We want to bid in the public hospital tenders with a motorized arm and leg trainer. The patient stays in the wheelchair. The machine moves the legs or the arms round, helps them, or brakes them, one pair at a time and in both directions. Figure on 600 a year. Price and quality score about equally, so aim for the middle of the market. The hospitals' own workshops must be able to repair it with common tools.

Legs need 15 N m continuously, 25 N m peak, and arms 8 and 14, both up to 60 rpm. A leg rests with up to 10 kg and an arm with 4 kg, and a grip must survive a 250 N pull. Many patients can't grip or control their knees, so feet, lower legs, forearms and hands all need holding. The forearm supports should come off without tools. We need two sizes of leg circle, which the workshop can change. The arm axis sits around 900 mm high, with at least 90 mm of adjustment in height and 90 mm in reach, also without tools. During leg training people want something firm to hold. It has to stand free, not tied to the chair, even when one stiff arm meets the full arm torque.

One person wheels it through ward doors, so keep it under 800 mm wide and 45 kg. In use it may take 1 m of floor length. Whatever reaches under the chair must stay within 520 mm wide and 90 mm high. It runs on 230 V at about 130 W, and some will go to homes where the sockets have no earth. It needs IP21 and has to pass IEC 60601-1. If a muscle cramps, it must notice, let go and turn back gently. The stop key must work even if the electronics hang.

---

## What a stiff limb does to the machine

On the smaller leg circle, 75 mm, the peak torque pushes a foot with 25 / 0.075 = 333 N. The leg adds 98 N, so a pedal must carry 430 N. On the arms, 14 / 0.11 = 127 N acts at a crank pin up to 1.06 m high. That tips the machine toward the user with 135 N m and decides the base. The 250 N pull on a grip decides the strength of the arm parts.

## Four choices that set the layout

| Choice | Option | At the brief's limits | Result |
|---|---|---|---|
| Leg reduction, 28:1 | One belt from a 25 mm pulley | Needs a 700 mm wheel | Too large |
| | Worm gearbox | Hard to turn from the crank | Can't yield to a limb |
| | Two ribbed belts, 25:140 and 50:250 | Largest wheel 250 mm | Chosen |
| Arm power | Belt up from the leg motor | Its run changes with both settings | Needs a moving tensioner |
| | Own gearmotor in the head | Only leads climb the column | Chosen |
| Arm setting | Swinging arm, 300 mm long | 107 mm of height tilts the head by 20° | Upsets the reach |
| | Two clamped slides | Height and reach set separately | Chosen |
| Base | Short and fixed | Holds about 80 N m, needs 135 | Tips |
| | Long and fixed | Always 180 mm longer | In the way when wheeled and parked |
| | Front foot that draws out 180 mm | Holds about 140 N m | Chosen |

## The leg drive between two plates

Two 3 mm steel plates stand 50 mm apart and hold everything between the user's legs, 56 mm over the plates. The base tube and column are screwed between them, and 6 mm spring pins carry their moments.

The motor gives 240 W at 2,000 rpm, which is 1.15 N m, or 32 N m at the crank before belt losses. The need is 15, and 25 at peak. At 60 rpm it turns at 1,680 rpm. At peak the crank belt pulls 25 / 0.125 = 200 N. Because the drive works both ways, a spring sets the idler and two screws then lock it.

The 20 mm shaft runs in two 6004 bearings, 40 mm between centres. With 430 N at 152 mm from the middle, the nearer one takes 430 × 172 / 40 = 1.85 kN, against a static rating of about 5 kN. Bending at the start of the crank's keyway is 430 × 113.5 / 677 mm³ = 72 MPa, against about 305 at which normalised C45 yields; fatigue at the keyway has still to be worked out. The cranks sit on 1:10 cones. I estimate that these hold 100 N m, so the keys only set the angle.

## Pedals and lower legs

Each crank has M12 holes at 75 and 110 mm. A clamped 15 mm pin carries a double-row angular contact bearing, which takes the overhang of the foot by itself. The foot shell stands on a folded S355 carrier. A calf support hinges on the carrier with friction over 30°, and its cuff slides 60 mm along the shin. The cuff is aluminium, so that on the smaller circle an empty pedal hangs with its calf support clear of the floor.

## An arm head that slides two ways

A 45 × 55 mm tube slides 120 mm in the 50 × 60 mm column, which leans 27° toward the user. A knob on one corner presses it into the opposite corner and takes out the play. The head slides 110 mm on a dovetail, and a second knob wedges it.

The gearmotor's 20:1 and a 20:40 spur pair give 40:1. Its rated 0.318 N m becomes 0.318 × 40 × 0.85 = 10.8 N m against the 8 needed. The 14 N m peak takes 1.3 times the rated torque, for short spells. At 60 rpm it turns at 2,400 of its 3,000 rpm.

The arm shaft is weakest at the gear's 5 mm pin hole. A 250 N pull gives 49.5 N m there, and 49,500 / 452 mm³ = 110 MPa before the hole's notch effect. Hence 42CrMo4, which yields at about 750 when quenched and tempered. Its bearings see up to 250 × 324 / 94 = 860 N.

An index plunger locks the shaft for leg training, so that the cranks hold still. The forearm rests still tilt on their pivots. Each forearm rest slides onto a hub on the crank and comes off at the push of a button. Wraps hold the forearm and hand.

## Power, stop and leads

A bought class II medical supply gives 24 V at 12.5 A, so no earth is needed. One bridge drives either motor. Braking energy goes to a resistor on an aluminium plate, where a 100 °C switch opens the stop loop. The stop key opens a latch in a loop that drops the stop relay and shuts off the gate drivers, without either controller. A cramp shows as high current without speed; the controller then rests and reverses.

The leads to the head climb inside the column, coiled to follow both slides. Their plugs pass a 16 mm bush, so the head can be unplugged.

## How each family is made

| Pieces | Material | Process at 600 a year |
|---|---|---|
| Side plates, base pan, head chassis | S235 | Laser-cut, folded where needed, powder-coated |
| Pedal carriers, control holder | S355 | Laser-cut and folded |
| Base tube, columns, front foot | S235 | Sawn tube, welded |
| Leg shaft; arm shaft and pins | C45; 42CrMo4 | Turned; bearing seats to size |
| Leg cranks | C45 | Laser-cut, then milled |
| Gears | C45 | Turned and hobbed |
| Crank pulley | Aluminium A356 | Sand-cast with windows, then turned |
| Arm cranks, bearing blocks | Aluminium 6061-T6 | Milled |
| Hoods, covers, foot and forearm shells | ABS | Vacuum-formed; needs draft and routed edges |
| Hand control case | ABS | Injection-moulded, for its screw wells and ribs |
| Keys | Silicone | Pressed in a shut mould |
| Straps and wraps | Fabric | Cut flat, then sewn, bonded, riveted or screwed on |

Motors, bearings, belts, supply, inlet, knobs, catches, wheels, feet and the warning label are bought.

## Building and repair

The leg drive is built up on the left plate and closed with the right one. Motor, pan with electrics, and front foot follow. The head is built on the bench and dropped into the column, and then the column's catch is screwed in. Covers, cranks, pedals, forearm rests and hand control come last.

The electrics lie under two hoods, which come off with a hex key. Changing a belt is a long job, because both run between the plates: cranks, covers, motor, base pan and the right plate must come off.

## Check against the brief

- **Torque and speed:** 15 and 8 N m at 60 rpm are met by the motors' ratings; the peaks of 25 and 14 N m, with heating and belt slip, to be tested.
- **Pedal and grip loads:** met in the shafts against yield, at 72 of 305 and 110 of 750 MPa, but not yet shown for fatigue. An arm's 39 N plus the drive's 127 stays below 250 N; whole pedal and forearm rest to be load-tested.
- **Holding limbs, tool-free forearm rests:** met, by foot strap, calf cuff, arm wraps and push button.
- **Leg circles:** met, 75 and 110 mm radius. On the larger one, the calf support of an empty pedal can hit the front tube, so each pedal needs a counterweight that keeps it upright.
- **Arm setting:** met, 107 mm in height and 108 mm in reach against 90 each; 900 mm is available at any reach.
- **Firm hold:** missed in part. The cranks lock, but each forearm rest still tilts freely on its pivot, so a grip is steady only with the forearm laid in. With the front foot pushed in, a pull of about 80 N at 1 m height can tip the machine. Before release, the arm head needs a fixed hand bar for leg training, and its clearance from the turning cranks and forearm rests has to be worked out.
- **Standing free:** missed with the foot pushed in; to be tested with it drawn out. About 140 N m against 135 leaves almost no margin, and only with the foot drawn out. A clamp screw would take a 13 mm spanner, so an index plunger on top of the base tube locks the foot by hand, pushed in or right out. The stem's screw is set with thread lock, so that the stem just slides. Whether one person can draw the foot out with the machine's weight on its rubber feet is to be tested, and nothing forces the user to do it. A 250 N pull on a raised grip would tip the machine. With the foot pushed in, a stiff leg at peak torque pulls with 333 × 0.37 = 124 N m, against about 80 plus the legs' weight. A switch must keep both motors off until the foot is locked right out, for leg training too, where the room for chair and feet has to be tried. As the pin drops in at both ends, the switch must also sense where the foot is, and its lead's way to the stop loop has to be worked out. About 4 kg of ballast at the rear, 0.65 m behind the drawn-out foot, must add 4 × 9.81 × 0.65 = 26 N m, which makes 166 against 135. That is half a litre of steel, and the room for it has to be found. Pushed away from the user, the machine turns on its rear feet, which hold 38 × 9.81 × 0.763 − 140 = 144 N m, and less with the head set back; their place must be worked out too. The brief wants the 250 N pull survived by the grip, not stood by the base, so a label on top of the arm head warns against hauling on the grips. The hazard stays open until the buyer says whether the base must hold that pull.
- **Width:** met, 700 mm of 800, over the grips.
- **Floor length:** met, 860 mm of 1,000 with the foot out, 895 over the cord strap.
- **Under the chair:** met, 457 mm of 520 wide and 78 of 90 high.
- **Mass:** estimated at 38 kg, or 42 with the ballast, of 45; to be weighed with all that the model still lacks. Wheeling by one person is to be tried.
- **130 W:** probably missed. The crank takes 15 × 6.28 = 94 W, so the whole chain must reach 72%. Usual values for supply, motor and two belts give 0.9 × 0.8 × 0.95² = 65%, or 145 W. It needs a more efficient motor, or the buyer must be asked for more watts.
- **Unearthed sockets:** met by class II.
- **IP21, IEC 60601-1, cramp response:** to be tested.
- **Stop key:** independent of both controllers by design; to be tested.
- **Common tools:** mostly met. The cranks need a puller to come off their cones, and the belts are a long job; the workshops must be asked about both.
- **Volume:** met, with few closed moulds.
- **Price:** not costed; parts, tooling and assembly must be priced before the bid.

One more open hazard: only the knob clamps the arm head at its height. With the knob loose and nothing else to hold it, the head could drop up to 120 mm onto the column's nut plates. So the pin of an index plunger on the front of the column drops into holes 12 mm apart in the inner tube, and the head can sink no further than the next hole. The pin's tip stays 6 mm clear of the coiled leads. To set the height, one hand draws the pin and the other bears the head. I estimate the head at 12 kg, or 9 with the forearm rests off, which is heavy for one hand, so the column needs a gas spring to bear it; whether one person can set it safely is to be tested. Whether the pin also catches a head that is already falling is to be tested. The model doesn't yet have the hand bar, the front foot's switch, the ballast, the gas spring or the pedals' counterweights.

design.py (build123d, millimetres) builds the pieces and their assembly, and ends with product, the parts list, where each made piece names the folder of its shop programs. Its other words: bodies: what moves as one, the first standing still; joins: how the copies of a body hold; joints: a tree, each at 0 in the pose drawn; stops: copies that meet at the end of a range; couples: gears, screws, belts and cables; springs: their two ends; cables: drawn only; order: each copy with the way it comes from, and how far; show: about six seconds of the product at work; yearly: how many are made in a year; spec: the ratings, loads, sizes and flows of such a product; drives: what moves each axis; tools: tool points with their payload. Part 1 of 5:

FILE: design.py
"""Motorized arm and leg therapy trainer. The origin lies on the floor under the leg axis; the user sits at -y."""

import functools
import math

from build123d import *


SIDES = (1, -1)  # right, left
PLATE = 3  # frame plates, carriers and brackets
COVER_WALL, SEAM = 3, 0.15  # formed covers, and the play at their trimmed edges
TUBE_WALL, TUBE_CORNER = 2, 4
CLEAR = {3: 3.4, 4: 4.5, 5: 5.5, 6: 6.6, 8: 9, 10: 11}  # clearance holes, ISO 273 medium
SINK = {3: 6.8, 4: 9, 8: 18}  # countersinks for ISO 10642
CLINCH = {4: (5.4, 7.9, 2), 6: (8.7, 11, 4)}  # self-clinching nuts: hole, body, height
LEAD_IN, PILOT, M8_DEPTH = 0.5, 2.3, 20  # chamfer of a bore, hole for a 2.9 tapping screw, blind M8 thread
B6004, B6001, B6201, B3202 = (20, 42, 12), (12, 28, 8), (12, 32, 10), (15, 35, 15.9)  # bore, outside, width
SEAT = {size: size[1] - 0.02 for size in (B6004, B6001, B6201, B3202)}  # bored N7

# Frame; places are (y, z), and a third figure rounds that corner
HALF_GAP = 25
PLATE_OUT = HALF_GAP + PLATE
LEG_AXIS = (0, 296)
PAN_Z, PAN_T = 8, 2
PAN_TOP = PAN_Z + PAN_T
SIDE_OUTLINE = [(-158, 20, 3), (131, 20, 3), (131, 35, 3), (146, 35, 3), (146, PAN_TOP, 2), (364, PAN_TOP, 2), (364, 35, 3), (379, 35, 3), (377, 78, 42), (323, 160, 57),
                (240, 150, 120), (128, 235, 120), (64, 445, 20), (15, 500, 6), (-42, 471, 6), (-62, 420, 60), (-96, 345, 110), (-96, 176, 30), (-158, 60, 6)]
BASE_W, BASE_H, BASE_Z, BASE_FRONT, BASE_REAR = 50, 40, 40, -158, 100
BASE_NUT_AT, BASE_NUT_SIZE, BASE_NUT_PITCH, BASE_PIN_PITCH = (42, 74), (66, 28), (30, 16), 54  # on top of the base tube, whose whole bore is left to the stem
NUT_PLATE_T, FRAME_PIN = 6, (6, 10)  # spring pins locate base tube and column in both plates, and carry their moments
NECK_PATH = [(8, 61.5), (-24, 61.5, 4.5), (-92, 175)]
BLOCK, BLOCK_YS = 20, (165, 350)  # cross blocks that carry the base pan
SPACER_D, SPACER_AT = 14, [(-64, 152), (335, 108)]
CABLE_HOLE, CABLE_HOLE_AT = 24, (258, 31)

# Front foot
FRONT_Y, FRONT_D, FRONT_HALF = -254, 40, 198
STEM_W, STEM_H = 45, 35
STEM_NUT_Y, STEM_RANGE = 75, (-180, 0)  # drawn right out for arm training, the foot holds 140 N m, the arm drive's peak at the highest setting
FOOT_X, FOOT_BACK, PLUG_SCREW_X, TAB_SIZE, TAB_BACK, TAB_T = 174, 19, 143, (32, 56), 5, 8
PLUG_LENGTH, PLUG_COLLAR, WHEEL_D, WHEEL_W, WHEEL_BORE = 62, 5, 75, 25, 12
STEM_SLOT, AXLE_THREAD_L = 8.2, 15

# Base pan and hoods
HOOD_DRAFT, HOOD_Z, HOOD_IN, HOOD_FRONT, HOOD_REAR, HOOD_END = 3, 12, 32, 133, 377, 222
HOOD_CRESTS = [(10, 156), (125, 151), (240, 122)]  # x, height of the ridge before it is rounded
HOOD_RIDGE_Y, HOOD_EDGE = 322, 13
HOOD_LIP_X, HOOD_STEP, HOOD_STEP_ANGLE = 38, 2.5, 30  # the inner edge is stepped down, and the vents lie in the step
HOOD_SCREW_X, HOOD_FRONT_SCREW_X, HOOD_SCREW_Y, HOOD_SCREW_Z, HOOD_SLOT = 178, 112, 200, 23, 5
VENT_X, VENT_W, VENT_L, VENT_YS = 40, 4, 11, range(226, 340, 18)
PAN_HALF, PAN_RIM, PAN_END_YS, PAN_END_RIM, PAN_STEP_Y = 208, 32, (148, 361), 56, 180  # no corner lets a 12 mm finger in
PAN_NOTCH_XS, DRAIN_D, DRAIN_X, DRAIN_YS = (30, 46), 5, 36, (190, 250, 310)  # what drips in at the vents runs out here
RIM_STANDOFF = (4, 7.1, 6)  # self-clinching, for a hood's rear screw: thread, barrel and length
RIM_SET_BACK = RIM_STANDOFF[2] - PAN_T  # the rear rim is the beam from foot to foot, so it runs unbroken behind the hoods' stepped edges
GUARD_X, GUARD_T, GUARD_GATE = -45, 2, (36, 46)  # a wall between the left vents and the electrics, and its way for the leads
GUARD_RELIEF = (COVER_WALL + RIM_STANDOFF[2] + 2, PAN_RIM + 1)  # its corner clears the pan's rear rim
INLET_Y, INLET_Z, INLET_CUT = 322, 34, (47, 27)  # IEC 60320 C18 power entry module
INLET_DEPTH, BOOT_SPAN, BOOT_WALL, BOOT_TIE, MAINS_D, MAINS_PITCH, MAINS_CLIP_AT = 22, (6, 30), 1.5, (4.8, 1.2), 2.5, 6, (-196, 262)
REAR_FOOT_AT = (188, 348)
SUPPLY_AT, SUPPLY_SIZE, SUPPLY_PITCH = (-112, 204), (130, 86, 43), (100, 60)
BOARD_AT, BOARD_SIZE, BOARD_PITCH, BOARD_T, STANDOFF = (-116, 310), (136, 104), (126, 94), 1.6, 10
BOARD_PORTS = {"supply": (-48, -44), "leg motor": (14, -44), "arm motor": (30, -44), "resistor": (-30, -44), "leg encoder": (61, -25), "home": (61, -9), "arm encoder": (61, 7), "control": (61, 26), "thermal": (40, 36)}
RESISTOR_AT, RESISTOR_PITCH, RESISTOR_SIZE, RESISTOR_FLANGE = (120, 205), (35, 37), (65, 47.5, 24), 3.7
HEAT_PLATE_AT, HEAT_PLATE_SIZE = (112, 250), (130, 200, 6)  # with the pan it sheds 60 W of braking at about 1 K/W
THERMAL_AT, THERMAL_PITCH, THERMAL_FLANGE = (120, 168), 24, 1

# Leg drive: two stages of PJ ribbed belt (ISO 9982), 25:140 and 50:250
STEP_AXIS, MOTOR_AXIS = (160, 125), (312, 64)
MOTOR_PULLEY_D, STEP_BIG_D, STEP_SMALL_D, CRANK_PULLEY_D = 25, 140, 50, 250
RIBS, RIB_PITCH, GROOVE_DEPTH, GROOVE_ROOT, GROOVE_ANGLE = 6, 2.34, 2.1, 0.4, 40
BELT_X, BELT_T, RIM_W = 9, 1.6, 17
WEB_T, RIM_T, PULLEY_HUB_D, WEB_HOLE_D, WEB_HOLE_R, MAGNET_R, MAGNET_HOLE = 6, 10, 44, 44, 68, 101, 6.1
HUB_HALF, HOUSING_FLANGE_D, HOUSING_FLANGE_T, HOUSING_D, HOUSING_PCD = 14, 92, 6, 52, 76
PULLEY_KEY, PULLEY_KEY_DEPTH, PULLEY_KEY_L, PULLEY_BORE = 6, 3.5, 22, B6004[0] - 0.04  # DIN 6885; the pulley is pressed on
STEP_BEARING_X, STEP_HOLE_D, STEP_HOLE_R = 9, 24, 45
MOTOR_D, MOTOR_L, MOTOR_PCD, MOTOR_SHAFT_D, MOTOR_SLIDE, MOTOR_PIN_X = 76, 140, 56, 10, 4, 21.5
IDLER_AT, IDLER_PIVOT, IDLER_LOCK, IDLER_TAIL, SPRING_ANCHOR, IDLER_ARM_T, IDLER_SWING = (84, 170), (105, 114), (94, 142), (105, 73), (-8, 73), 8, 12
IDLER_SIZE, IDLER_HUB_L, SENSOR_ANGLE, SENSOR_SIZE, SENSOR_PITCH = (8, 30, 16), 17.5, -72, (26, 12, 5), 18
SPRING_D, SPRING_WIRE, SPRING_COILS, SPRING_FREE, SPRING_X = 14, 2.2, 28, 83, -9.5  # about 160 N, which gives each strand 135 N
ANCHOR_D, ANCHOR_NECK, ANCHOR_HEAD, ANCHOR_THREAD_L = 8, (5, 2.4), 4, 9
CLIPS, CLIP_X = [((115, 56), 145), ((58, 160), 90), ((60, 300), 90)], 15.5  # where the harness is held on the right plate, and its heading
SENSOR_CLIPS = [((215, 110), 115), ((150, 180), 145), ((100, 200), 175)]  # the same for the home sensor's lead, on the left plate beside belt and crank pulley
SENSOR_LEAD_D, SENSOR_LEAD_X, SENSOR_CLIP_BASE = 3, -21.5, (12, 12, 1.5)

# Leg covers
COVER_HALF, LEG_COVER_WALL, LEG_COVER_DRAFT, LEG_COVER_EDGE, NOSE_R = 24.8, 2, 3, 7, 150
REAR_COVER = [(0, 492), (190, 352, 500), (345, 183, 120), (386, 105, 70), (386, 0)]
REAR_COVER_TOP_Y, REAR_COVER_LOW_Z = 39, 36
REAR_WINDOW = [(30, 424), (52, 424, 8), (112, 228, 120), (232, 128, 60), (290, 116, 20), (325, 128, 20), (356, 112, 20), (364, 80, 20), (364, 28)]
REAR_POSTS, FREE_POST = [(48, 436), (282, 134)], (225, 280)
NOSE_TIP, NOSE_LOW_Z, NOSE_FACET = (-43, 479), 178, 13  # a chamfer grows to this size toward the tip
FRONT_WINDOW = [(-68, 170), (-68, 350, 30), (-20, 436, 8), (-73, 540)]
FRONT_POSTS, POST_D = [(-40, 440), (-83, 187)], 10
BAND_W, BAND_T = 28, 1
BUMPER_D, BUMPER_H = 42, 9

# Leg cranks and pedals; on a pedal x runs outward, y to the toe and z up from the pivot
LEG_ANGLE, PEDAL_ANGLES, CALF_ANGLES = 37, (89, 96), (109, 99)
CRANK_X, CRANK_T, CRANK_W, LEG_RADII = 41, 20, 34, (75, 110)
# each crank is drawn onto a 1:10 cone (DIN 1448) by an M8 screw, and holds about 100 N m there; its key only clocks it
CRANK_TAPER, CRANK_KEY, CRANK_KEY_DEPTH, LEG_KEY_L, ARM_KEY_L = 0.1, 5, 3, 14, 20
END_WASHER_D, END_WASHER_T, CRANK_RECESS_D, DRAW_UP = 25, 5, 26, 0.5
PIN_THREAD, PIN_THREAD_L, PIN_COLLAR, PIN_HEAD_H, PIN_SPACER, PIN_SOCKET, PIN_SOCKET_DEPTH = 12, 16, 6, 7, 4, 8, 5
HUB_LIP, HUB_D, HUB_SQUARE, HUB_CORNER, HUB_PITCH, HUB_FLANGE_T, PEDAL_BOSS_D = 2, 41, 48, 5, 38, 6, 42
CARRIER_X, SOLE_Z = 74, -62
CARRIER_FLOOR = [(70, 97), (211, 72, 6), (190, -66, 6), (70, -66)]
CARRIER_CHEEK = [(95, -72), (95, -32, 10), (28, 32, 10), (-88, 26, 18), (-88, -20, 10), (-66, -45, 10), (-66, -72)]
SHELL_OUTLINE = [(79.5, 190), (79.5, -119, 52), (203, -119, 62), (243, 190)]
SHELL_TOE, SHELL_TOE_ANGLE, SHELL_RIM, SHELL_SLOPE, SHELL_DRAFT = (80, 144), -12, 29, 6, 3
SHELL_SCREWS = [(111, 56), (194, 37), (111, -41), (178, -55)]
TOE_TAPE, HEEL_TAPE, TAPE_W = (152, 108, 112), (138, -84, 80), 28  # x, y, length
STRAP_SLOT_W, STRAP_SLOTS = 4, [((91, 103), (91, 133)), ((90, -70), (94, -87))]
STRAP_T, STRAP_RIVET_AT, FOOT_STRAP_W, RIVET_HOLE = 2, (-45, -6), 28, 4.2
CALF_PIVOT, CALF_BAR_L, CALF_BAR_W, CUFF_AT, CUFF_SPACER, CUFF_W, CALF_STRAP_W = (-68, 5), 265, 24, 190, 22, 56, 46
CUFF_T, CUFF_HALF, CUFF_KNEE, CUFF_R, CUFF_ANGLE, CUFF_CORNER = 2, 42, 20, 60, 14, 14
CALF_STOP_R, CALF_TRAVEL, CUFF_RANGE = 22, (80, 110), (-5, 55)  # stop pin and slots
NYLON_T, DISC_SPRING_T, STOP_PIN_D, STOP_PIN_L = 1.6, 0.8, 6, 8  # a disc spring presses each friction hinge with 650 N

# Column: z runs up it from the top of the outer tube
COLUMN_TOP, COLUMN_LEAN, COLUMN_W, COLUMN_D, COLUMN_L = (-106, 672), 27, 50, 60, 255
INNER_W, INNER_D, COLUMN_RANGE = 45, 55, (-10, 110)  # the head's top is set from 905 to 1,012 high
COLUMN_NUT_Z, COLUMN_NUT_SIZE, COLUMN_NUT_PITCH, COLUMN_PIN_PITCH = -229, (50, 46), (30, 28), 38
INNER_BOTTOM = COLUMN_NUT_Z + COLUMN_NUT_SIZE[1] / 2 - COLUMN_RANGE[0]  # let down, the inner tube stands on both nut plates
BOSS_AT, BOSS_D, BOSS_Z, COLUMN_KNOB_Z = (19, 24), 40, (-62, -15), -44
COLUMN_STOP_AT = (-6, -26)  # y, z of the screw that keeps the inner tube in; its slot lies well away from the corner that the knob presses
COLUMN_SLOT, COLUMN_SLOT_SPARE, HARNESS_CLAMP_Z, HARNESS_Y = 7, 2, -236, 12
KNOB_D, KNOB_STUD = 58, 32

# Spring catches on top of the base tube and in front of the column: a plunger's pin drops through the wall into holes in the tube that slides there
FOOT_CATCH_Y, CATCH_Z, CATCH_HOLE_D, CATCH_PITCH = -130, -44, 7, 12
LABEL_SIZE = 70, 36, 0.3

# Head: y runs back along its floor and z square to it, from the arm axis
ARM_AXIS, HEAD_TILT = (-352, 850), 12
FLOOR_Z, FLOOR_T, FLOOR_HALF, FLOOR_YS = -40, 5, 62, (-43, 276)
FLOOR_TOP = FLOOR_Z + FLOOR_T
FLOOR_SLOT_AT, FLOOR_SLOT = (47, -30), (9, 15)
HINGE_AT, EAR_X, EAR_R, CHEEK_KNEES = (232, 112), 40, 14, (66, 90)
CHEEK_OUTLINE = [(-17, FLOOR_Z), (FLOOR_YS[1], -50, 4), (FLOOR_YS[1], -5, 40), (246, 56, 30), (246, 126, 13), (218, 126, 13), (218, 94), (200, 94), (200, 63), (192, 56, 30), (120, 22, 60), (20, 0, 8), (-17, 0, 4)]
CHEEK_SLANT = [(200, 2), (218, 30), (218, 50), (190, 50), (190, 2)]  # cut from the panel between the knees
SHAFT_NOTCH = 24
RAIL_IN, RAIL_W, RAIL_T, RAIL_YS = 13, 12, 6, (-36, 272)
RAIL_FLANK, RAIL_LAND, RAIL_PLAY, RAIL_SCREW_X, RAIL_SCREW_YS = 60, 1, 0.1, 17.3, range(-22, 259, 56)  # the two rails form a dovetail
CARRIAGE_XS, CARRIAGE_YS, CARRIAGE_T, CARRIAGE_GAP, HEAD_KNOB_AT = (-33, 43), (150, 260), 12, 1, (34, 163)
BUSH_D, BUSH_BORE, BUSH_FLANGE_D, REACH_RANGE = 20, 16, 24, (-10, 100)  # stop and cable way
HEAD_DRAFT, COVER_JOINT, SKIRT_Z, SKIRT_HALF = 1.5, 120, -54, 50
FRONT_COVER_SIDE = [(-45, -60), (-41, 57, 42), (115, 90, 12), (COVER_JOINT, -60)]
COVER_OPENING = [(20, 68, 6), (51, 22, 6), (51, -60)]  # in the front cover's rear wall
RIDGE_Z, LEAD_HOLE, LEAD_HOLE_AT, LEAD_SLOT = 75, 7, (14, 126), 5  # the lead is laid in from the cover's edge
REAR_COVER_RIDGE = [(60, RIDGE_Z), (205, RIDGE_Z, 90), (280, 22, 70), (292, -75), (60, -75)]
REAR_COVER_FLANK = [(60, 22), (205, 20, 60), (272, -5, 30), (283, -75), (60, -75)]
RIDGE_HALF = 27
COVER_SCREWS = [(80, -22), (98, 2), (140, -20), (250, -20)]  # two for each cover
COVER_BOSS_D, COVER_BOSS_L = 14, 8

# Arm drive: a 20:1 planetary and bevel gearmotor, which the arms can drive back, and a spur pair with adhesive gear grease (NLGI 2) on its teeth
MODULE, PINION_TEETH, WHEEL_TEETH, BACKLASH, GEAR_X, GEAR_W, PINION_RISE = 1.5, 20, 40, 0.12, 19, 10, 25
BLOCK_X, BLOCK_T, BLOCK_R, BLOCK_SCREW_X = 41, 14, 27, 48
BLOCK_SCREW_YS, BLOCK_THREAD_L, BLOCK_BORE, GEARBOX_COUNTERBORE = {1: (-16, 16), -1: (-18, 58)}, 12, 36, (8, 6)
GEARBOX_R, GEARBOX_W, GEARBOX_PCD, GEARBOX_PILOT, GEARBOX_SHAFT_D, PLANETARY_L, ARM_MOTOR_D, ARM_MOTOR_L = 25, 50, 40, 20, 10, 30, 48, 100
HEAD_PLUG, HEAD_SOCKETS = (10, 7, 14), {"motor": 18, "encoder": -18}  # plugs that pass the cable bush, and their sockets' heights over the motor's axis
ARM_SENSOR_AT, ARM_MAGNET_R, ARM_MAGNET_SEAT = (0, -25), 23, 1
LOCK_X, LOCK_D, LOCK_HOLE_D, LOCK_TRAVEL, SHAFT_PIN_D = -32, 36, 5.3, 6, 5
LOCK_BOSS = (16, 30, 16)
WHEEL_PIN_X, LOCK_PIN_X, PINION_PIN_X, PINION_HUB_X, ARM_COLLAR_D, INNER_RING_D = 34, -21, 14, 10, 30, 26

# Arm cranks and cradles; on a cradle y runs to the grip and z up from the pivot
ARM_ANGLE, ARM_RADIUS, CRADLE_ANGLES, CRADLE_X, CRADLE_YAW = 14, 110, (26, 22), 261, 6
ARM_CRANK_X, ARM_HUB_D, ARM_HUB_L, ARM_EYE_D, ARM_WEB_X, ARM_CRANK_OUT = 83, 36, 27, 24, 94, 110
COUPLING_D, COUPLING_END, COLLAR_XS, COLLAR_D, SLEEVE_D, SLEEVE_END, LATCH_X = 38, 146, (123, 148), 58, 36, 195, 135
# the release button is a waisted bolt that lies in the hub's groove; pushed in, it brings its waist there and frees the hub
LATCH_D, LATCH_R, LATCH_WAIST, LATCH_TRAVEL, LATCH_PLAY = 8, 21.3, (4.2, 3.5, 8.2), 9, 0.1  # waist: diameter, half its length and half that over its cones
BUTTON_D, BUTTON_H, BUTTON_AIM, BUTTON_SEAT, LATCH_TAIL, LATCH_TAIL_D, LATCH_THREAD_L = 13, 6, 12, 15.5, 13.5, 11, 11
LATCH_SPRING_D, LATCH_SPRING_WIRE, LATCH_SPRING_COILS, LATCH_SPRING_FREE, LATCH_SPRING_SEAT = 9.6, 0.6, 2.5, 16, 11.5  # 2 to 9 N
BRACKET_T, BRACKET_W, THUMB_X = 5, 30, 222
DOWEL_X, DOWEL_D = 242, 6
TROUGH_R, TROUGH_Z, TROUGH_YS, TROUGH_RIM, TROUGH_SLOPE, TROUGH_SCREW_YS = 54, 7.5, (-122, 76), -9, 6, (-22, 38)
CRADLE_TOP, TROUGH_SEAT_Y = -44, -101  # the trough is flattened over the plate, to a seat 32 wide
CRADLE_OUTLINE = [(-52, 58, 10), (-52, -45, 40), (-25, -97, 25), (25, -97, 25), (50, -45, 30), (50, -32), (70, -32), (70, 58)]
CRADLE_LIP_X, GRIP_BAR_SCREWS, WEIGHT_Y, WEIGHT_D, WEIGHT_H, WEIGHT_THREAD_L = 63, [(-15, -28), (42, -28)], -70, 46, 22, 17
GRIP_AT, GRIP_L, GRIP_D, GRIP_CORE_D, GRIP_CORE_L, GRIP_BAR_W = (152, 3), 128, 28, 20, 125, 22
WRAP_T, WRAP_YS, WRAP_TOP, WRAP_STRAP_YS, WRAP_STRAP_W, FLAP_W = 3, (-96, 105), 36, (-55, 10), 36, 62

# Hand control and holder: y runs up the control from the hinge, z out of its face
HOLDER_ANGLE, HOLDER_RANGE, HOLDER_BACK, HOLDER_STOP_R = 52, (-15, 30), 16, 12.5
TONGUE = [(22, 14), (31, 128, 10), (0, 141, 45), (-31, 128, 10), (-22, 14)]
POCKET_SCREWS, POCKET_TOP, POCKET_ARCH = [(0, 108), (14, 48), (-14, 48)], 120, [(33, 130, 8), (0, 145, 48)]
CASE_OUTLINE = [(29, 2, 6), (39, 112, 200), (39, 198, 6), (-39, 198, 6), (-39, 112, 200), (-29, 2, 6)]
CASE_BACK, CASE_HALF, CASE_WALL, CASE_DRAFT = HOLDER_BACK + PLATE + COVER_WALL, 15, 2, 3
CASE_SCREWS = [(30.5, 175), (-30.5, 175), (21, 30), (-21, 30)]
KEY_BOARD_Z, KEY_RIB_YS = 3, (91, 133)  # height above the parting, and the ribs that bear the board
DISPLAY_Y, DISPLAY_SIZE = 168, (48, 25)
KEY_LIFT, KEY_FIN = 2.2, 0.5  # room for a switch under its key, and the fins that carry the key
KEY_SIZE, KEY_AT = (18, 7), [(x, y) for y in (140, 126, 112, 98) for x in (-16, 16)]
RUN_KEY_SIZE, RUN_KEY_CORNER, STOP_AT, START_AT = (20, 9), 7, (-15, 83), (15, 83)
PANEL_OUTLINE, PANEL_DEPTH = [(25, 72, 14), (31, 112, 150), (31, 190, 4)], 0.4  # the sunk field round display and keys
END_SLOT, END_SLOT_X = (2.4, 6), 21
SOCKET_SIZE, SOCKET_PEG_PITCH, SOCKET_PEG_Y = (16, 18, 13), 11.43, 10.7  # modular jack 8P8C

# Posts: diameter, length, thread and its depth. Rings: bore, outside and length.
FRAME_SPACER, STEP_AXLE, CUFF_POST = (SPACER_D, 2 * HALF_GAP, 6, 15), (B6001[0], 2 * HALF_GAP, 6, 15), (14, CUFF_SPACER, 6, CUFF_SPACER)
COVER_POST = (POST_D, 2 * (COVER_HALF - LEG_COVER_WALL), 4, 13)
STEP_SPACER, STEP_BEARING_SPACER = (B6001[0] + 0.1, 16, HALF_GAP - STEP_BEARING_X - B6001[2]), (B6001[0] + 0.1, 16, 2 * STEP_BEARING_X)
PEDAL_SPACER, CRADLE_SPACER = ((size[0] + 0.1, size[0] + PIN_COLLAR, PIN_SPACER) for size in (B3202, B6201))
CRADLE_BEARING_SPACER = *CRADLE_SPACER[:2], COUPLING_END - ARM_CRANK_OUT - PIN_SPACER - 2 * B6201[2]

FROM_BOTTOM = (Align.CENTER, Align.CENTER, Align.MIN)


# ---------------------------------------------------------------- sketching


def polar(centre, radius, angle):
    return centre[0] + radius * math.cos(math.radians(angle)), centre[1] + radius * math.sin(math.radians(angle))


def heading(a, b):
    return math.degrees(math.atan2(b[1] - a[1], b[0] - a[0]))


def grid(centre, pitch):
    return [(centre[0] + i * pitch[0] / 2, centre[1] + j * pitch[1] / 2) for i in SIDES for j in SIDES]


def pair(centre, pitch):
    return [(centre[0] + i * pitch / 2, centre[1]) for i in SIDES]


def circle_of(centre, diameter, count=4, start=45):
    return [polar(centre, diameter / 2, start + k * 360 / count) for k in range(count)]


def corners(points, closed):
    """Each point with its radius, and the directions in which the line arrives and leaves."""
    spots = [Vector(p[0], p[1]) for p in points]
    for k, (spot, point) in enumerate(zip(spots, points)):
        come, go = spot - spots[k - 1], spots[(k + 1) % len(spots)] - spot
        if not closed:
            come, go = go if k == 0 else come, come if k == len(spots) - 1 else go
        yield spot, point[2] if len(point) > 2 else 0, come.normalized(), go.normalized()


def line_through(points, closed=False):
    """A third figure rounds that corner."""
    edges, ends = [], []
    for spot, radius, come, go in corners(points, closed):
        half = math.radians(come.get_angle(go)) / 2
        start, end = spot - come * radius * math.tan(half), spot + go * radius * math.tan(half)
        ends.append((start, end))
        if radius:
            edges.append(Edge.make_three_point_arc(start, spot + (go - come).normalized() * radius * (1 / math.cos(half) - 1), end))
    return Wire(edges + [Edge.make_line(ends[k - 1][1], ends[k][0]) for k in range(0 if closed else 1, len(ends))])


def outline(points):
    """A face inside the points."""
    face = Face(line_through(points, True))
    return face if face.normal_at().Z > 0 else -face


def shifted(points, by, closed=False):
    """The same line, moved to its left."""
    moved = []
    for spot, radius, come, go in corners(points, closed):
        spot += Vector(-come.Y - go.Y, come.X + go.X) * (by / (1 + come.dot(go)))
        moved.append((spot.X, spot.Y, radius and radius - math.copysign(1, come.cross(go).Z) * by))
    return moved


def strip(path, thickness):
    """The section of a sheet or strap that is bent along the path."""
    return outline(shifted(path, thickness / 2) + shifted(path, -thickness / 2)[::-1])


def drafted(points, low, high, draft):
    """Two sections for a loft: the outline at z = low, and drawn in by the draft angle at z = high."""
    return [Pos(0, 0, z) * outline(shifted(points, abs(z - low) * math.tan(math.radians(draft)), True)) for z in (low, high)]


def both_halves(half):
    return [(-p[0], *p[1:]) for p in half[::-1] if p[0]] + list(half)


def tube_section(width, height):
    inner = outline([(i * (width / 2 - TUBE_WALL), j * (height / 2 - TUBE_WALL), TUBE_CORNER - TUBE_WALL) for i, j in ((1, 1), (-1, 1), (-1, -1), (1, -1))])
    outer = outline([(i * width / 2, j * height / 2, TUBE_CORNER) for i, j in ((1, 1), (-1, 1), (-1, -1), (1, -1))])
    return Face(outer.outer_wire(), [inner.outer_wire()])


def turned(profile):
    """The half section (radius, z) of a round piece, ready to revolve about Z."""
    return Plane.XZ * outline(profile)


def ring_profile(bore, outside, length, edge=0.3):
    r, big = bore / 2, outside / 2
    return [(r + edge, 0), (big - edge, 0), (big, edge), (big, length - edge), (big - edge, length), (r + edge, length), (r, length - edge), (r, edge)]


def grooves(diameter, middle):
    """The PJ grooves of a pulley, in rising z."""
    mouth = GROOVE_ROOT / 2 + GROOVE_DEPTH * math.tan(math.radians(GROOVE_ANGLE / 2))
    shape = [(0, -mouth), (GROOVE_DEPTH, -GROOVE_ROOT / 2), (GROOVE_DEPTH, GROOVE_ROOT / 2), (0, mouth)]
    return [(diameter / 2 - down, z + along) for z in groove_places(middle) for down, along in shape]


def groove_places(middle):
    return [middle + (k - (RIBS - 1) / 2) * RIB_PITCH for k in range(RIBS)]


def belt_line(wheels, lift):
    """A face inside a line round the wheels (centre, radius), anticlockwise; a negative radius presses on the belt's back."""
    runs = []
    for (a, ra), (b, rb) in zip(wheels, wheels[1:] + wheels[:1]):
        normal = heading(a, b) - math.degrees(math.acos((ra - rb) / math.dist(a, b)))
        runs.append((polar(a, ra + lift, normal), polar(b, rb + lift, normal)))
    edges = []
    for before, run in zip(runs[-1:] + runs, runs):
        edges += [Edge.make_tangent_arc(before[1], Vector(before[1]) - Vector(before[0]), run[0]), Edge.make_line(*run)]
    return Face(Wire(edges))


def gear_outline(teeth):
    """Involute teeth of 20 degrees, with a tooth on +x."""
    pitch = MODULE * teeth / 2
    base, tip, root = pitch * math.cos(math.radians(20)), pitch + MODULE, pitch - 1.25 * MODULE
    involute = lambda r: math.degrees(math.tan(a := math.acos(min(base / r, 1))) - a)
    half = lambda r: 90 / teeth - math.degrees(BACKLASH / 2 / pitch) + involute(pitch) - involute(r)
    radii = [root + (tip - root) * k / 5 for k in range(6)]
    edges = []
    for k in range(teeth):
        spot = lambda r, side, n=k: polar((0, 0), r, 360 * n / teeth + side * half(r))
        edges += [Edge.make_spline([Vector(spot(r, -1)) for r in radii]), Edge.make_three_point_arc(spot(tip, -1), spot(tip, 0), spot(tip, 1)),
                  Edge.make_spline([Vector(spot(r, 1)) for r in radii[::-1]]), Edge.make_three_point_arc(spot(root, 1), spot(root, 0, k + 0.5), spot(root, -1, k + 1))]
    return Face(Wire(edges))


def arc_slot(centre, radius, start, end, width):
    with BuildSketch() as slot:
        SlotArc(Edge.make_three_point_arc(*(polar(centre, radius, a) for a in (start, (start + end) / 2, end))), width)
    return slot.sketch


def plane(origin, z_dir, x_dir=None):
    return Plane(origin=origin, z_dir=z_dir, x_dir=x_dir)


def at(origin, z_dir=(0, 0, 1), x_dir=None):
    return Location(plane(origin, z_dir, x_dir))


def handed(part, side):
    """The piece of the right side, or its mirror image."""
    return part if side > 0 else mirror(part, Plane.YZ)


# ---------------------------------------------------------------- frame

COLUMN = Pos(0, *COLUMN_TOP) * Rot(COLUMN_LEAN, 0, 0)
HEAD = Pos(0, *ARM_AXIS) * Rot(-HEAD_TILT, 0, 0)
COLUMN_SCREWS = [tuple((COLUMN * Pos(0, *p)).position)[1:] for p in grid((0, COLUMN_NUT_Z), COLUMN_NUT_PITCH)]
FRAME_SCREWS = COLUMN_SCREWS + grid(BASE_NUT_AT, BASE_NUT_PITCH) + [(y, PAN_TOP + BLOCK / 2) for y in BLOCK_YS] + SPACER_AT + [STEP_AXIS]
FRAME_PINS = [tuple((COLUMN * Pos(0, *p)).position)[1:] for p in pair((0, COLUMN_NUT_Z), COLUMN_PIN_PITCH)] + pair(BASE_NUT_AT, BASE_PIN_PITCH)
HOUSING_SCREWS = circle_of(LEG_AXIS, HOUSING_PCD)
BELT_WAY = heading(STEP_AXIS, MOTOR_AXIS)
MOTOR_SCREWS = circle_of(MOTOR_AXIS, MOTOR_PCD, start=BELT_WAY)  # all four lie 12 mm or more from the belt
SENSOR_AT = polar(LEG_AXIS, MAGNET_R, SENSOR_ANGLE)
SENSOR_SCREWS, ARM_SENSOR_SCREWS = pair(SENSOR_AT, SENSOR_PITCH), pair(ARM_SENSOR_AT, SENSOR_PITCH)
LOCK_SWING = (IDLER_PIVOT, math.dist(IDLER_PIVOT, IDLER_LOCK), *[heading(IDLER_PIVOT, IDLER_LOCK) - s * IDLER_SWING for s in SIDES])


def make_side_plate(side):
    with BuildPart() as plate:
        with BuildSketch():
            add(outline(SIDE_OUTLINE))
            for places, diameter in ((FRAME_SCREWS + HOUSING_SCREWS, CLEAR[6]), (FRAME_PINS, FRAME_PIN[0]), (FRONT_POSTS + REAR_POSTS, CLEAR[4]), ([LEG_AXIS], HOUSING_D + 0.2), ([CABLE_HOLE_AT], CABLE_HOLE)):
                with Locations(*places):
                    Circle(diameter / 2, mode=Mode.SUBTRACT)
            if side > 0:  # the motor slides to tension its belt
                for places, width in ((MOTOR_SCREWS, CLEAR[5]), ([MOTOR_AXIS], MOTOR_PULLEY_D + 3)):
                    with Locations(*places):
                        SlotCenterToCenter(2 * MOTOR_SLIDE, width, rotation=BELT_WAY, mode=Mode.SUBTRACT)
            else:  # way in to the motor's screws; idler and home sensor
                for places, diameter in (([MOTOR_AXIS], MOTOR_PCD + 16), ([IDLER_PIVOT], CLEAR[6]), ([SPRING_ANCHOR], CLEAR[5]), (SENSOR_SCREWS, 3)):
                    with Locations(*places):
                        Circle(diameter / 2, mode=Mode.SUBTRACT)
                add(arc_slot(*LOCK_SWING, CLEAR[6]), mode=Mode.SUBTRACT)
        extrude(amount=PLATE)
    return plate.part


def make_base_tube():
    """Along z, from its front end; y is down."""
    with BuildPart() as tube:
        extrude(tube_section(BASE_W, BASE_H), BASE_REAR - BASE_FRONT)
        with BuildSketch(Plane.XZ):  # the front foot's screw runs here, and stops it at both ends
            with Locations((0, STEM_NUT_Y - BASE_FRONT + sum(STEM_RANGE) / 2)):
                SlotCenterToCenter(STEM_RANGE[1] - STEM_RANGE[0], STEM_SLOT, rotation=90)
        extrude(amount=-BASE_H, mode=Mode.SUBTRACT)
        with Locations(at((0, -BASE_H / 2, FOOT_CATCH_Y - BASE_FRONT), (0, -1, 0))):
            Hole(LOCK_HOLE_D / 2, 5)
    return tube.part


def make_nut_plate(size, pitch, pin_pitch):
    with BuildPart() as plate:
        with BuildSketch():
            RectangleRounded(*size, 3)
            with GridLocations(*pitch, 2, 2):
                Circle(3, mode=Mode.SUBTRACT)
            with Locations(*pair((0, 0), pin_pitch)):
                Circle(FRAME_PIN[0] / 2, mode=Mode.SUBTRACT)
        extrude(amount=NUT_PLATE_T)
    return plate.part


def make_neck_web():
    with BuildPart() as web:
        extrude(strip(NECK_PATH, PLATE), HALF_GAP - 0.3, both=True)
    return web.part


def make_cross_block():
    with BuildPart() as block:
        Box(BLOCK, BLOCK, 2 * HALF_GAP)
        with Locations(*[at((0, 0, s * HALF_GAP), (0, 0, s)) for s in SIDES]):
            Hole(3, FRAME_SPACER[3])
        with Locations(at((0, -BLOCK / 2, 0), (0, -1, 0))):
            Hole(3, BLOCK)
    return block.part


def post_profile(diameter, length):
    r, half = diameter / 2, length / 2
    return [(0, -half), (r - 0.5, -half), (r, 0.5 - half), (r, half - 0.5), (r - 0.5, half), (0, half)]


def make_post(diameter, length, thread, depth):
    """A round bar, tapped at both ends."""
    with BuildPart() as post:
        revolve(turned(post_profile(diameter, length)), Axis.Z)
        with Locations(*[at((0, 0, s * length / 2), (0, 0, s)) for s in SIDES]):
            Hole(thread / 2, depth)
    return post.part


def make_outer_column():
    with BuildPart() as tube:
        extrude(tube_section(COLUMN_W, COLUMN_D), -COLUMN_L)
        with BuildSketch(Plane.YZ):
            with Locations(*grid((0, COLUMN_NUT_Z), COLUMN_NUT_PITCH)):
                Circle(CLEAR[6] / 2)
            with Locations(*pair((0, COLUMN_NUT_Z), COLUMN_PIN_PITCH)):
                Circle(FRAME_PIN[0] / 2)
        extrude(amount=COLUMN_W, both=True, mode=Mode.SUBTRACT)
        with Locations(at((COLUMN_W / 2, *COLUMN_STOP_AT), (1, 0, 0))):
            Hole(CLEAR[6] / 2, 5)
        with Locations(at((COLUMN_W / 2, COLUMN_D / 2, COLUMN_KNOB_Z), (1, 1, 0))):
            Hole(CLEAR[10] / 2, 14)
        with Locations(at((0, -COLUMN_D / 2, CATCH_Z), (0, -1, 0))):
            Hole(LOCK_HOLE_D / 2, 5)
        with Locations(at((0, COLUMN_D / 2, HARNESS_CLAMP_Z), (0, 1, 0))):
            Hole(CLEAR[4] / 2, 5)
    return tube.part


def make_clamp_boss():
    with BuildPart() as boss:
        with BuildSketch(Plane.XY.offset(BOSS_Z[0])):
            with Locations(BOSS_AT):
                Circle(BOSS_D / 2)
            Rectangle(COLUMN_W, COLUMN_D, mode=Mode.SUBTRACT)
        extrude(amount=BOSS_Z[1] - BOSS_Z[0])
        with Locations(at((*polar(BOSS_AT, BOSS_D / 2, 45), COLUMN_KNOB_Z), (1, 1, 0))):
            Hole(5, BOSS_D / 2)
    return boss.part


CARRIAGE_UNDER = FLOOR_Z - CARRIAGE_GAP - CARRIAGE_T
MITRE = COLUMN_LEAN + HEAD_TILT
COLUMN_IN_HEAD = (HEAD.inverse() * COLUMN).position
INNER_TOP = (CARRIAGE_UNDER - COLUMN_IN_HEAD.Z) / math.cos(math.radians(MITRE))
COLUMN_SLOT_ENDS = [COLUMN_STOP_AT[1] - COLUMN_RANGE[0] + COLUMN_SLOT_SPARE, COLUMN_STOP_AT[1] - COLUMN_RANGE[1] + (COLUMN_SLOT - 6) / 2]
BUSH_Y = COLUMN_IN_HEAD.Y - INNER_TOP * math.sin(math.radians(MITRE))


def make_inner_column():
    with BuildPart() as tube:
        extrude(Plane.XY.offset(INNER_BOTTOM) * tube_section(INNER_W, INNER_D), INNER_TOP - INNER_BOTTOM + INNER_D)
        split(bisect_by=plane((0, 0, INNER_TOP), (0, *polar((0, 0), 1, 90 - MITRE))), keep=Keep.BOTTOM)
        with BuildSketch(Plane.YZ):  # the stop screw runs here
            with Locations((COLUMN_STOP_AT[0], sum(COLUMN_SLOT_ENDS) / 2)):
                SlotCenterToCenter(COLUMN_SLOT_ENDS[0] - COLUMN_SLOT_ENDS[1], COLUMN_SLOT, rotation=90)
        extrude(amount=INNER_W, mode=Mode.SUBTRACT)
        with Locations(*[at((0, -INNER_D / 2, CATCH_Z - down_by), (0, -1, 0)) for down_by in range(0, COLUMN_RANGE[1], CATCH_PITCH)]):
            Hole(CATCH_HOLE_D / 2, 5)
    return tube.part


def make_front_tube():
    with BuildPart() as tube:
        with BuildSketch(Plane.YZ):
            Circle(FRONT_D / 2)
            Circle(FRONT_D / 2 - TUBE_WALL, mode=Mode.SUBTRACT)
        extrude(amount=FRONT_HALF, both=True)
        with Locations(*[(s * PLUG_SCREW_X, 0, FRONT_D / 2) for s in SIDES]):
            Hole(CLEAR[5] / 2, 5)
    return tube.part


def make_stem():
    """Along z, from the axis of the front tube; y is down."""
    with BuildPart() as stem:
        extrude(tube_section(STEM_W, STEM_H), BASE_REAR - FRONT_Y)
        Cylinder(FRONT_D / 2, 2 * STEM_W, rotation=(0, 90, 0), mode=Mode.SUBTRACT)
        with Locations(*[at((0, -STEM_H / 2, FOOT_CATCH_Y - end - FRONT_Y), (0, -1, 0)) for end in STEM_RANGE]):  # the catch holds it pushed in and right out
            Hole(CATCH_HOLE_D / 2, 5)
        with Locations(at((0, STEM_H / 2, STEM_NUT_Y - FRONT_Y), (0, 1, 0))):
            Hole(CLEAR[8] / 2, 5)
    return stem.part


def make_foot_tab():
    with BuildPart() as tab:
        with BuildSketch():
            RectangleRounded(*TAB_SIZE, 4)
            with Locations((0, FOOT_BACK - TAB_BACK)):
                Circle(4, mode=Mode.SUBTRACT)
        extrude(amount=TAB_T)
    return tab.part


PLUG_R, AXLE_END = FRONT_D / 2 - TUBE_WALL - 0.2, PLUG_COLLAR + WHEEL_W - 4.5
PLUG_PROFILE = [(0, -PLUG_LENGTH), (PLUG_R - 1, -PLUG_LENGTH), (PLUG_R, 1 - PLUG_LENGTH), (PLUG_R, 0), (FRONT_D / 2 - 0.5, 0), (FRONT_D / 2 - 0.5, 2), (11, PLUG_COLLAR), (WHEEL_BORE / 2 - 0.1, PLUG_COLLAR),
                (WHEEL_BORE / 2 - 0.1, AXLE_END - 0.5), (WHEEL_BORE / 2 - 0.6, AXLE_END), (0, AXLE_END)]


def make_wheel_axle():
    """It plugs the front tube; x is up."""
    with BuildPart() as axle:
        revolve(turned(PLUG_PROFILE), Axis.Z)
        with Locations((0, 0, AXLE_END)):
            Hole(3, AXLE_THREAD_L)
        with Locations(at((PLUG_R, 0, PLUG_SCREW_X - FRONT_HALF), (1, 0, 0))):
            Hole(2.5, AXLE_THREAD_L)
    return axle.part


def hood_lean(z):
    return (z - HOOD_Z) * math.tan(math.radians(HOOD_DRAFT))


def on_hood(facing, along, z, depth=0):
    """A place on the wall of a hood that faces that way (x, y), so deep under its skin."""
    tilt, (i, j) = math.radians(HOOD_DRAFT), facing
    origin = (i * (HOOD_END - hood_lean(z)), along, z) if i else (along, (HOOD_REAR if j > 0 else HOOD_FRONT) - j * hood_lean(z), z)
    return at(origin, (i * math.cos(tilt), j * math.cos(tilt), math.sin(tilt)), (-j, i, 0)) * Pos(0, 0, -depth)


HOOD_SCREWS = [(*place, HOOD_SCREW_Z) for s in SIDES for place in (((0, -1), s * HOOD_FRONT_SCREW_X), ((s, 0), HOOD_SCREW_Y))]
REAR_HOOD_SCREWS = [((0, 1), s * HOOD_SCREW_X, HOOD_SCREW_Z) for s in SIDES]
CORD_STRAP_SEAT = on_hood((0, 1), 0, HOOD_SCREW_Z, COVER_WALL + RIM_SET_BACK)
RIM_NUTS = [seat * Pos(0, 0, -PAN_T) * Rot(180, 0, 0) for seat in [on_hood(*screw, COVER_WALL) for screw in HOOD_SCREWS] + [CORD_STRAP_SEAT]]
RIM_STANDOFFS = [on_hood(*screw, COVER_WALL + RIM_STANDOFF[2]) for screw in REAR_HOOD_SCREWS]
RIM_SCREWS = [on_hood(*screw) for screw in HOOD_SCREWS + REAR_HOOD_SCREWS] + [CORD_STRAP_SEAT * Pos(0, 0, STRAP_T)]
INLET = on_hood((-1, 0), INLET_Y, INLET_Z, COVER_WALL)
PAN_HOLES = [([(0, y) for y in BLOCK_YS], CLEAR[6]), ([(s * REAR_FOOT_AT[0], REAR_FOOT_AT[1]) for s in SIDES], CLINCH[6][0]), (grid(SUPPLY_AT, SUPPLY_PITCH), CLEAR[3]),
             (grid(BOARD_AT, BOARD_PITCH), 4.2), (grid(RESISTOR_AT, RESISTOR_PITCH), CLINCH[4][0]), ([(s * DRAIN_X, y) for s in SIDES for y in DRAIN_YS], DRAIN_D)]


def make_base_pan():
    inset, middle = (COVER_WALL + PAN_T / 2) / math.cos(math.radians(HOOD_DRAFT)), PAN_Z + PAN_T / 2
    channel = lambda a, b, rim: [(a + inset + hood_lean(rim), rim), (a + inset + hood_lean(middle), middle, 1.5 * PAN_T), (b - inset - hood_lean(middle), middle, 1.5 * PAN_T), (b - inset - hood_lean(rim), rim)]
    rear = HOOD_REAR - RIM_SET_BACK / math.cos(math.radians(HOOD_DRAFT))
    with BuildPart() as pan:
        extrude(Plane.YZ * strip(channel(HOOD_FRONT, rear, PAN_RIM), PAN_T), PAN_HALF, both=True)
        extrude(Plane.XZ.offset(-PAN_END_YS[1]) * strip(channel(-HOOD_END, HOOD_END, PAN_END_RIM), PAN_T), PAN_END_YS[1] - PAN_END_YS[0])
        for places, diameter in PAN_HOLES:
            with Locations(*[(*p, PAN_TOP) for p in places]):
                Hole(diameter / 2, PAN_T)
        for places, diameter in ((RIM_NUTS, CLINCH[4][0]), (RIM_STANDOFFS, RIM_STANDOFF[1])):
            with Locations(*places):
                Hole(diameter / 2, 2 * PAN_T)
        with Locations(INLET):
            Box(*INLET_CUT, 10, mode=Mode.SUBTRACT)
        with Locations((0, PAN_STEP_Y, PAN_RIM)):  # the hoods are low in front
            Box(2 * HOOD_END, PAN_STEP_Y, PAN_END_RIM, align=(Align.CENTER, Align.MAX, Align.MIN), mode=Mode.SUBTRACT)
        with Locations(*[(s * sum(PAN_NOTCH_XS) / 2, HOOD_FRONT, 0) for s in SIDES]):  # room for the hoods' stepped edges
            Box(PAN_NOTCH_XS[1] - PAN_NOTCH_XS[0], 20, 2 * PAN_END_RIM, mode=Mode.SUBTRACT)
    return pan.part


def hood_section(x, wall):
    """Across the right hood, so deep under its skin; the ridge falls along a parabola."""
    crest = sum(z * math.prod((x - other) / (at_x - other) for other, _ in HOOD_CRESTS if other != at_x) for at_x, z in HOOD_CRESTS)
    points = [(HOOD_REAR - hood_lean(-10), -10), (HOOD_REAR - hood_lean(76), 76, 40), (HOOD_RIDGE_Y, crest, 55), (HOOD_FRONT + hood_lean(50), 50, 22), (HOOD_FRONT + hood_lean(-10), -10)]
    return outline(shifted(points, wall, True))


@functools.cache
def hood_body(wall):
    """The right hood as a solid, inside a wall of that thickness, running on past its open sides."""
    lip, ramp = HOOD_LIP_X + wall * math.tan(math.radians(HOOD_STEP_ANGLE / 2)), HOOD_STEP / math.tan(math.radians(HOOD_STEP_ANGLE))
    end = [(HOOD_END - hood_lean(-30), -30), (HOOD_END - hood_lean(72), 72, 60), (162, 200)]
    with BuildPart() as body:
        loft([Plane.YZ.offset(x) * hood_section(x, wall) for x, _ in HOOD_CRESTS])
        extrude(Plane.XZ * outline(shifted(end, wall) + [(0, 200), (0, -30)]), -2 * HOOD_REAR, mode=Mode.INTERSECT)
        end_faces = body.faces().filter_by(lambda f: f.normal_at().X > 0.8)
        rim = [e for e in body.edges() if e.center().Z > 0 and sum(e in f.edges() for f in end_faces) == 1]
        fillet(rim, HOOD_EDGE - wall)
        stations = ((0, HOOD_STEP), (lip, HOOD_STEP), (lip + 2 * ramp, -HOOD_STEP), (2 * HOOD_END, -HOOD_STEP))
        loft([Plane.YZ.offset(x) * hood_section(lip, wall + step) for x, step in stations], ruled=True, mode=Mode.INTERSECT)
    return body.part


INLET_NOTCH = [(INLET_Y + y, *rest) for y, *rest in both_halves([(INLET_CUT[0] / 2 + 4, INLET_Z + INLET_CUT[1] / 2 + 4, 4), (INLET_CUT[0] / 2 + 4, 0)])]


def make_hood(side):
    with BuildPart() as hood:
        add(hood_body(0))
        add(hood_body(COVER_WALL), mode=Mode.SUBTRACT)
        with Locations((HOOD_IN, 0, HOOD_Z)):
            Box(300, 500, 200, align=Align.MIN, mode=Mode.INTERSECT)
        with BuildSketch():
            with Locations(*[(VENT_X, y) for y in VENT_YS]):
                SlotOverall(VENT_L, VENT_W, rotation=90)
        extrude(amount=200, mode=Mode.SUBTRACT)
        for y, x in ((HOOD_REAR, HOOD_SCREW_X), (HOOD_FRONT, HOOD_FRONT_SCREW_X)):
            with BuildSketch(Plane.XZ.offset(-y)):
                with Locations((x, 0)):
                    SlotCenterToCenter(2 * HOOD_SCREW_Z, HOOD_SLOT, rotation=90)
            extrude(amount=8, both=True, mode=Mode.SUBTRACT)
        with Locations(across(HOOD_END, (HOOD_SCREW_Y, HOOD_SCREW_Z))):  # a closed hole, so that the hood comes off only with a tool
            Hole(HOOD_SLOT / 2, 8)
        if side < 0:
            with BuildSketch(Plane.YZ.offset(HOOD_END)):
                add(outline(INLET_NOTCH))
            extrude(amount=8, both=True, mode=Mode.SUBTRACT)
    return handed(hood.part, side)


def make_drip_guard():
    """Drawn in the side view; it is bonded into the left hood."""
    with BuildPart() as guard:
        with BuildSketch():
            add(hood_section(-GUARD_X, COVER_WALL + 0.1))
            with Locations((0, HOOD_Z)):
                Rectangle(2 * HOOD_REAR, 100, align=(Align.CENTER, Align.MAX), mode=Mode.SUBTRACT)
            with Locations((CABLE_HOLE_AT[0], 0)):
                RectangleRounded(GUARD_GATE[0], 2 * GUARD_GATE[1], 12, mode=Mode.SUBTRACT)
            with Locations((HOOD_REAR, 0)):
                Rectangle(*GUARD_RELIEF, align=(Align.MAX, Align.MIN), mode=Mode.SUBTRACT)
        extrude(amount=GUARD_T)
    return guard.part


def make_heat_plate():
    with BuildPart() as plate:
        with Locations(HEAT_PLATE_AT):
            Box(*HEAT_PLATE_SIZE, align=FROM_BOTTOM)
        for places, diameter in ((grid(RESISTOR_AT, RESISTOR_PITCH), CLEAR[4]), (pair(THERMAL_AT, THERMAL_PITCH), 3)):
            with Locations(*places):
                Hole(diameter / 2)
    return plate.part


def nose_outline():
    """Round the crank pulley and up to the column, anticlockwise."""
    tangent = heading(LEG_AXIS, NOSE_TIP) + math.degrees(math.acos(NOSE_R / math.dist(LEG_AXIS, NOSE_TIP)))
    turn = 250 - tangent
    corner = polar(LEG_AXIS, NOSE_R / math.cos(math.radians(turn / 2)), tangent + turn / 2)
    return [polar(NOSE_TIP, 50, tangent - 90), (*corner, NOSE_R), polar(polar(LEG_AXIS, NOSE_R, 250), 60, 340)], tangent


@functools.cache
def leg_cover_body(front, wall):
    """A right leg cover as a solid, inside a wall of that thickness; its seam lies at x = 0."""
    edge = nose_outline()[0] + [(60, 300)] if front else REAR_COVER[::-1] + [(0, 0)]
    with BuildPart() as body:
        extrude(Plane.YZ.offset(-8) * outline(shifted(edge, wall - 8 * math.tan(math.radians(LEG_COVER_DRAFT)), True)), COVER_HALF + 8 - wall, taper=LEG_COVER_DRAFT)
        fillet(body.faces().sort_by(Axis.X)[-1].edges(), LEG_COVER_EDGE - wall)
        if front:
            foot, inward = polar(LEG_AXIS, NOSE_R, nose_outline()[1]), nose_outline()[1] + 180
            low, top, side = Vector(COVER_HALF, *polar(foot, 2, inward)), Vector(COVER_HALF - NOSE_FACET, *NOSE_TIP), Vector(COVER_HALF, *polar(NOSE_TIP, NOSE_FACET, inward))
            split(bisect_by=plane(low, (side - low).cross(top - low)).offset(-wall), keep=Keep.BOTTOM)
    return body.part


def leg_cover_window(front):
    return FRONT_WINDOW + [(100, 540), (100, 170)] if front else REAR_WINDOW + [(-20, 28), (-20, 424)]


def make_leg_cover(front, side):
    with BuildPart() as cover:
        add(leg_cover_body(front, 0))
        add(leg_cover_body(front, LEG_COVER_WALL), mode=Mode.SUBTRACT)
        with Locations((SEAM, -200, NOSE_LOW_Z) if front else (SEAM, REAR_COVER_TOP_Y, REAR_COVER_LOW_Z)):
            Box(50, 500, 500, align=Align.MIN, mode=Mode.INTERSECT)
        with BuildSketch(Plane.YZ):
            add(outline(leg_cover_window(front)))
            with Locations(*(FRONT_POSTS if front else REAR_POSTS + [FREE_POST])):
                Circle(CLEAR[4] / 2)
        extrude(amount=50, mode=Mode.SUBTRACT)
    return handed(cover.part, side)


def band_path(front):
    if front:
        start, end = nose_outline()[1], 228
        corner = polar(LEG_AXIS, NOSE_R / math.cos(math.radians(end - start) / 2), (start + end) / 2)
        path = [polar(polar(LEG_AXIS, NOSE_R, start), 2, start - 90), (*corner, NOSE_R), polar(polar(LEG_AXIS, NOSE_R, end), 2, end + 90)]
    else:
        path = [(REAR_COVER[-1][0], REAR_COVER_LOW_Z), *REAR_COVER[-2:0:-1], polar(REAR_COVER[0], 50, heading(*REAR_COVER[:2]))]
    return shifted(path, -BAND_T / 2)


def make_band(front):
    """The grey strip that is bonded over the seam of two covers."""
    with BuildPart() as band:
        extrude(Plane.YZ * strip(band_path(front), BAND_T), BAND_W / 2, both=True)
    return band.part

def make_strap(path, width, thickness=STRAP_T, hole=None):
    """Webbing or padded cloth along the path; hole: (x, y) where a screw passes along x, and its diameter."""
    with BuildPart() as strap:
        extrude(strip(path, thickness), width / 2, both=True)
        if hole:
            with Locations(at((*hole[:2], 0), (1, 0, 0))):
                Hole(hole[2] / 2, thickness)
    return strap.part


CORD_STRAP_PATH = [(52, -0.3), (52, -32, 16), (20, -40, 16), (STRAP_T / 2, -14, 6), (STRAP_T / 2, 14, 6), (20, 30, 14), (52, 30, 16), (52, 0.3)]
CORD_STRAP = CORD_STRAP_PATH, 22, STRAP_T, (STRAP_T / 2, 0, CLEAR[4])


# ---------------------------------------------------------------- leg drive, each along its axis

HOUSING_PROFILE = [(SEAT[B6004] / 2 + 0.5, HUB_HALF), (HOUSING_D / 2 - 0.5, HUB_HALF), (HOUSING_D / 2, HUB_HALF + 0.5), (HOUSING_D / 2, HALF_GAP - HOUSING_FLANGE_T), (HOUSING_FLANGE_D / 2, HALF_GAP - HOUSING_FLANGE_T),
                   (HOUSING_FLANGE_D / 2, HALF_GAP), (HOUSING_D / 2, HALF_GAP), (HOUSING_D / 2, PLATE_OUT), (HOUSING_D / 2 - 0.5, PLATE_OUT + 0.5), (18, PLATE_OUT + 0.5),
                   (18, HUB_HALF + B6004[2]), (SEAT[B6004] / 2, HUB_HALF + B6004[2]), (SEAT[B6004] / 2, HUB_HALF + 0.5)]


def make_bearing_housing():
    with BuildPart() as housing:
        revolve(turned(HOUSING_PROFILE), Axis.Z)
        with PolarLocations(HOUSING_PCD / 2, 4, 45):
            Hole(3)
    return housing.part


def make_ring(bore, outside, length):
    with BuildPart() as ring:
        revolve(turned(ring_profile(bore, outside, length)), Axis.Z)
    return ring.part


SHAFT_R = B6004[0] / 2
LEG_SEAT, ARM_SEAT = (length - END_WASHER_T - DRAW_UP for length in (CRANK_T, ARM_HUB_L))


def cone_r(along):
    return SHAFT_R - along * CRANK_TAPER / 2


def shaft_profile(crank_x, seat):
    end = [(SHAFT_R, crank_x), (cone_r(seat - 0.5), crank_x + seat - 0.5), (cone_r(seat) - 0.5, crank_x + seat), (0, crank_x + seat)]
    return [(r, -z) for r, z in end[::-1]] + end


def keyways(crank_x, seat):
    """Middle, length, width and depth of the keyway under each crank; they run out at the ends."""
    start, end = crank_x - CRANK_KEY / 2, crank_x + seat + CRANK_KEY
    return [(s * (start + end) / 2, end - start, CRANK_KEY, CRANK_KEY_DEPTH) for s in SIDES]


SHAFT_THREAD_L = 24
LEG_SHAFT_SIZES = CRANK_X, LEG_SEAT, keyways(CRANK_X, LEG_SEAT) + [(0, PULLEY_KEY_L, PULLEY_KEY, PULLEY_KEY_DEPTH)]
ARM_SHAFT_SIZES = ARM_CRANK_X, ARM_SEAT, keyways(ARM_CRANK_X, ARM_SEAT), (WHEEL_PIN_X, LOCK_PIN_X)


def make_shaft(crank_x, seat, slots, pins=()):
    """The keyways face +y; cross pins lie along y."""
    with BuildPart() as shaft:
        revolve(turned(shaft_profile(crank_x, seat)), Axis.Z)
        with Locations(*[at((0, 0, s * (crank_x + seat)), (0, 0, s)) for s in SIDES]):
            Hole(4, SHAFT_THREAD_L)
        for middle, length, width, depth in slots:
            with BuildSketch(Plane.XZ.offset(depth - SHAFT_R)):
                with Locations((0, middle)):
                    SlotOverall(length, width, rotation=90)
            extrude(amount=-depth, mode=Mode.SUBTRACT)
        for z in pins:
            with Locations(at((0, 0, z), (0, 1, 0))):
                Hole(SHAFT_PIN_D / 2)
    return shaft.part


def hub_keyway(key, depth):
    """How far a hub's keyway reaches from the axis (DIN 6885)."""
    return SHAFT_R - depth + key + 0.3


def crank_pulley_profile(rim):
    """rim: the points of its outer face, in rising z."""
    inner, hub, low, high = CRANK_PULLEY_D / 2 - RIM_T, PULLEY_HUB_D / 2, -BELT_X - RIM_W / 2, -BELT_X + RIM_W / 2
    return [(PULLEY_BORE / 2 + 0.5, -HUB_HALF), (13, -HUB_HALF), (13, -BELT_X - WEB_T / 2), (inner - 3, -BELT_X - WEB_T / 2, 4), (inner, low), *rim, (inner, high), (inner - 3, -BELT_X + WEB_T / 2, 4), (hub + 1, -BELT_X + WEB_T / 2, 4),
            (hub, HUB_HALF - 2), (13, HUB_HALF - 2), (13, HUB_HALF), (PULLEY_BORE / 2 + 0.5, HUB_HALF), (PULLEY_BORE / 2, HUB_HALF - 0.5), (PULLEY_BORE / 2, 0.5 - HUB_HALF)]


def pulley_rim(diameter, middle, grooved=True):
    return [(diameter / 2, middle - RIM_W / 2), *(grooves(diameter, middle) if grooved else []), (diameter / 2, middle + RIM_W / 2)]


def web_windows():
    with BuildPart() as windows:
        with Locations((0, 0, -BELT_X)), PolarLocations(WEB_HOLE_R, 6, 30):
            Cone(WEB_HOLE_D / 2 - 0.3, WEB_HOLE_D / 2 + 0.3, WEB_T + 2)
    return windows.part
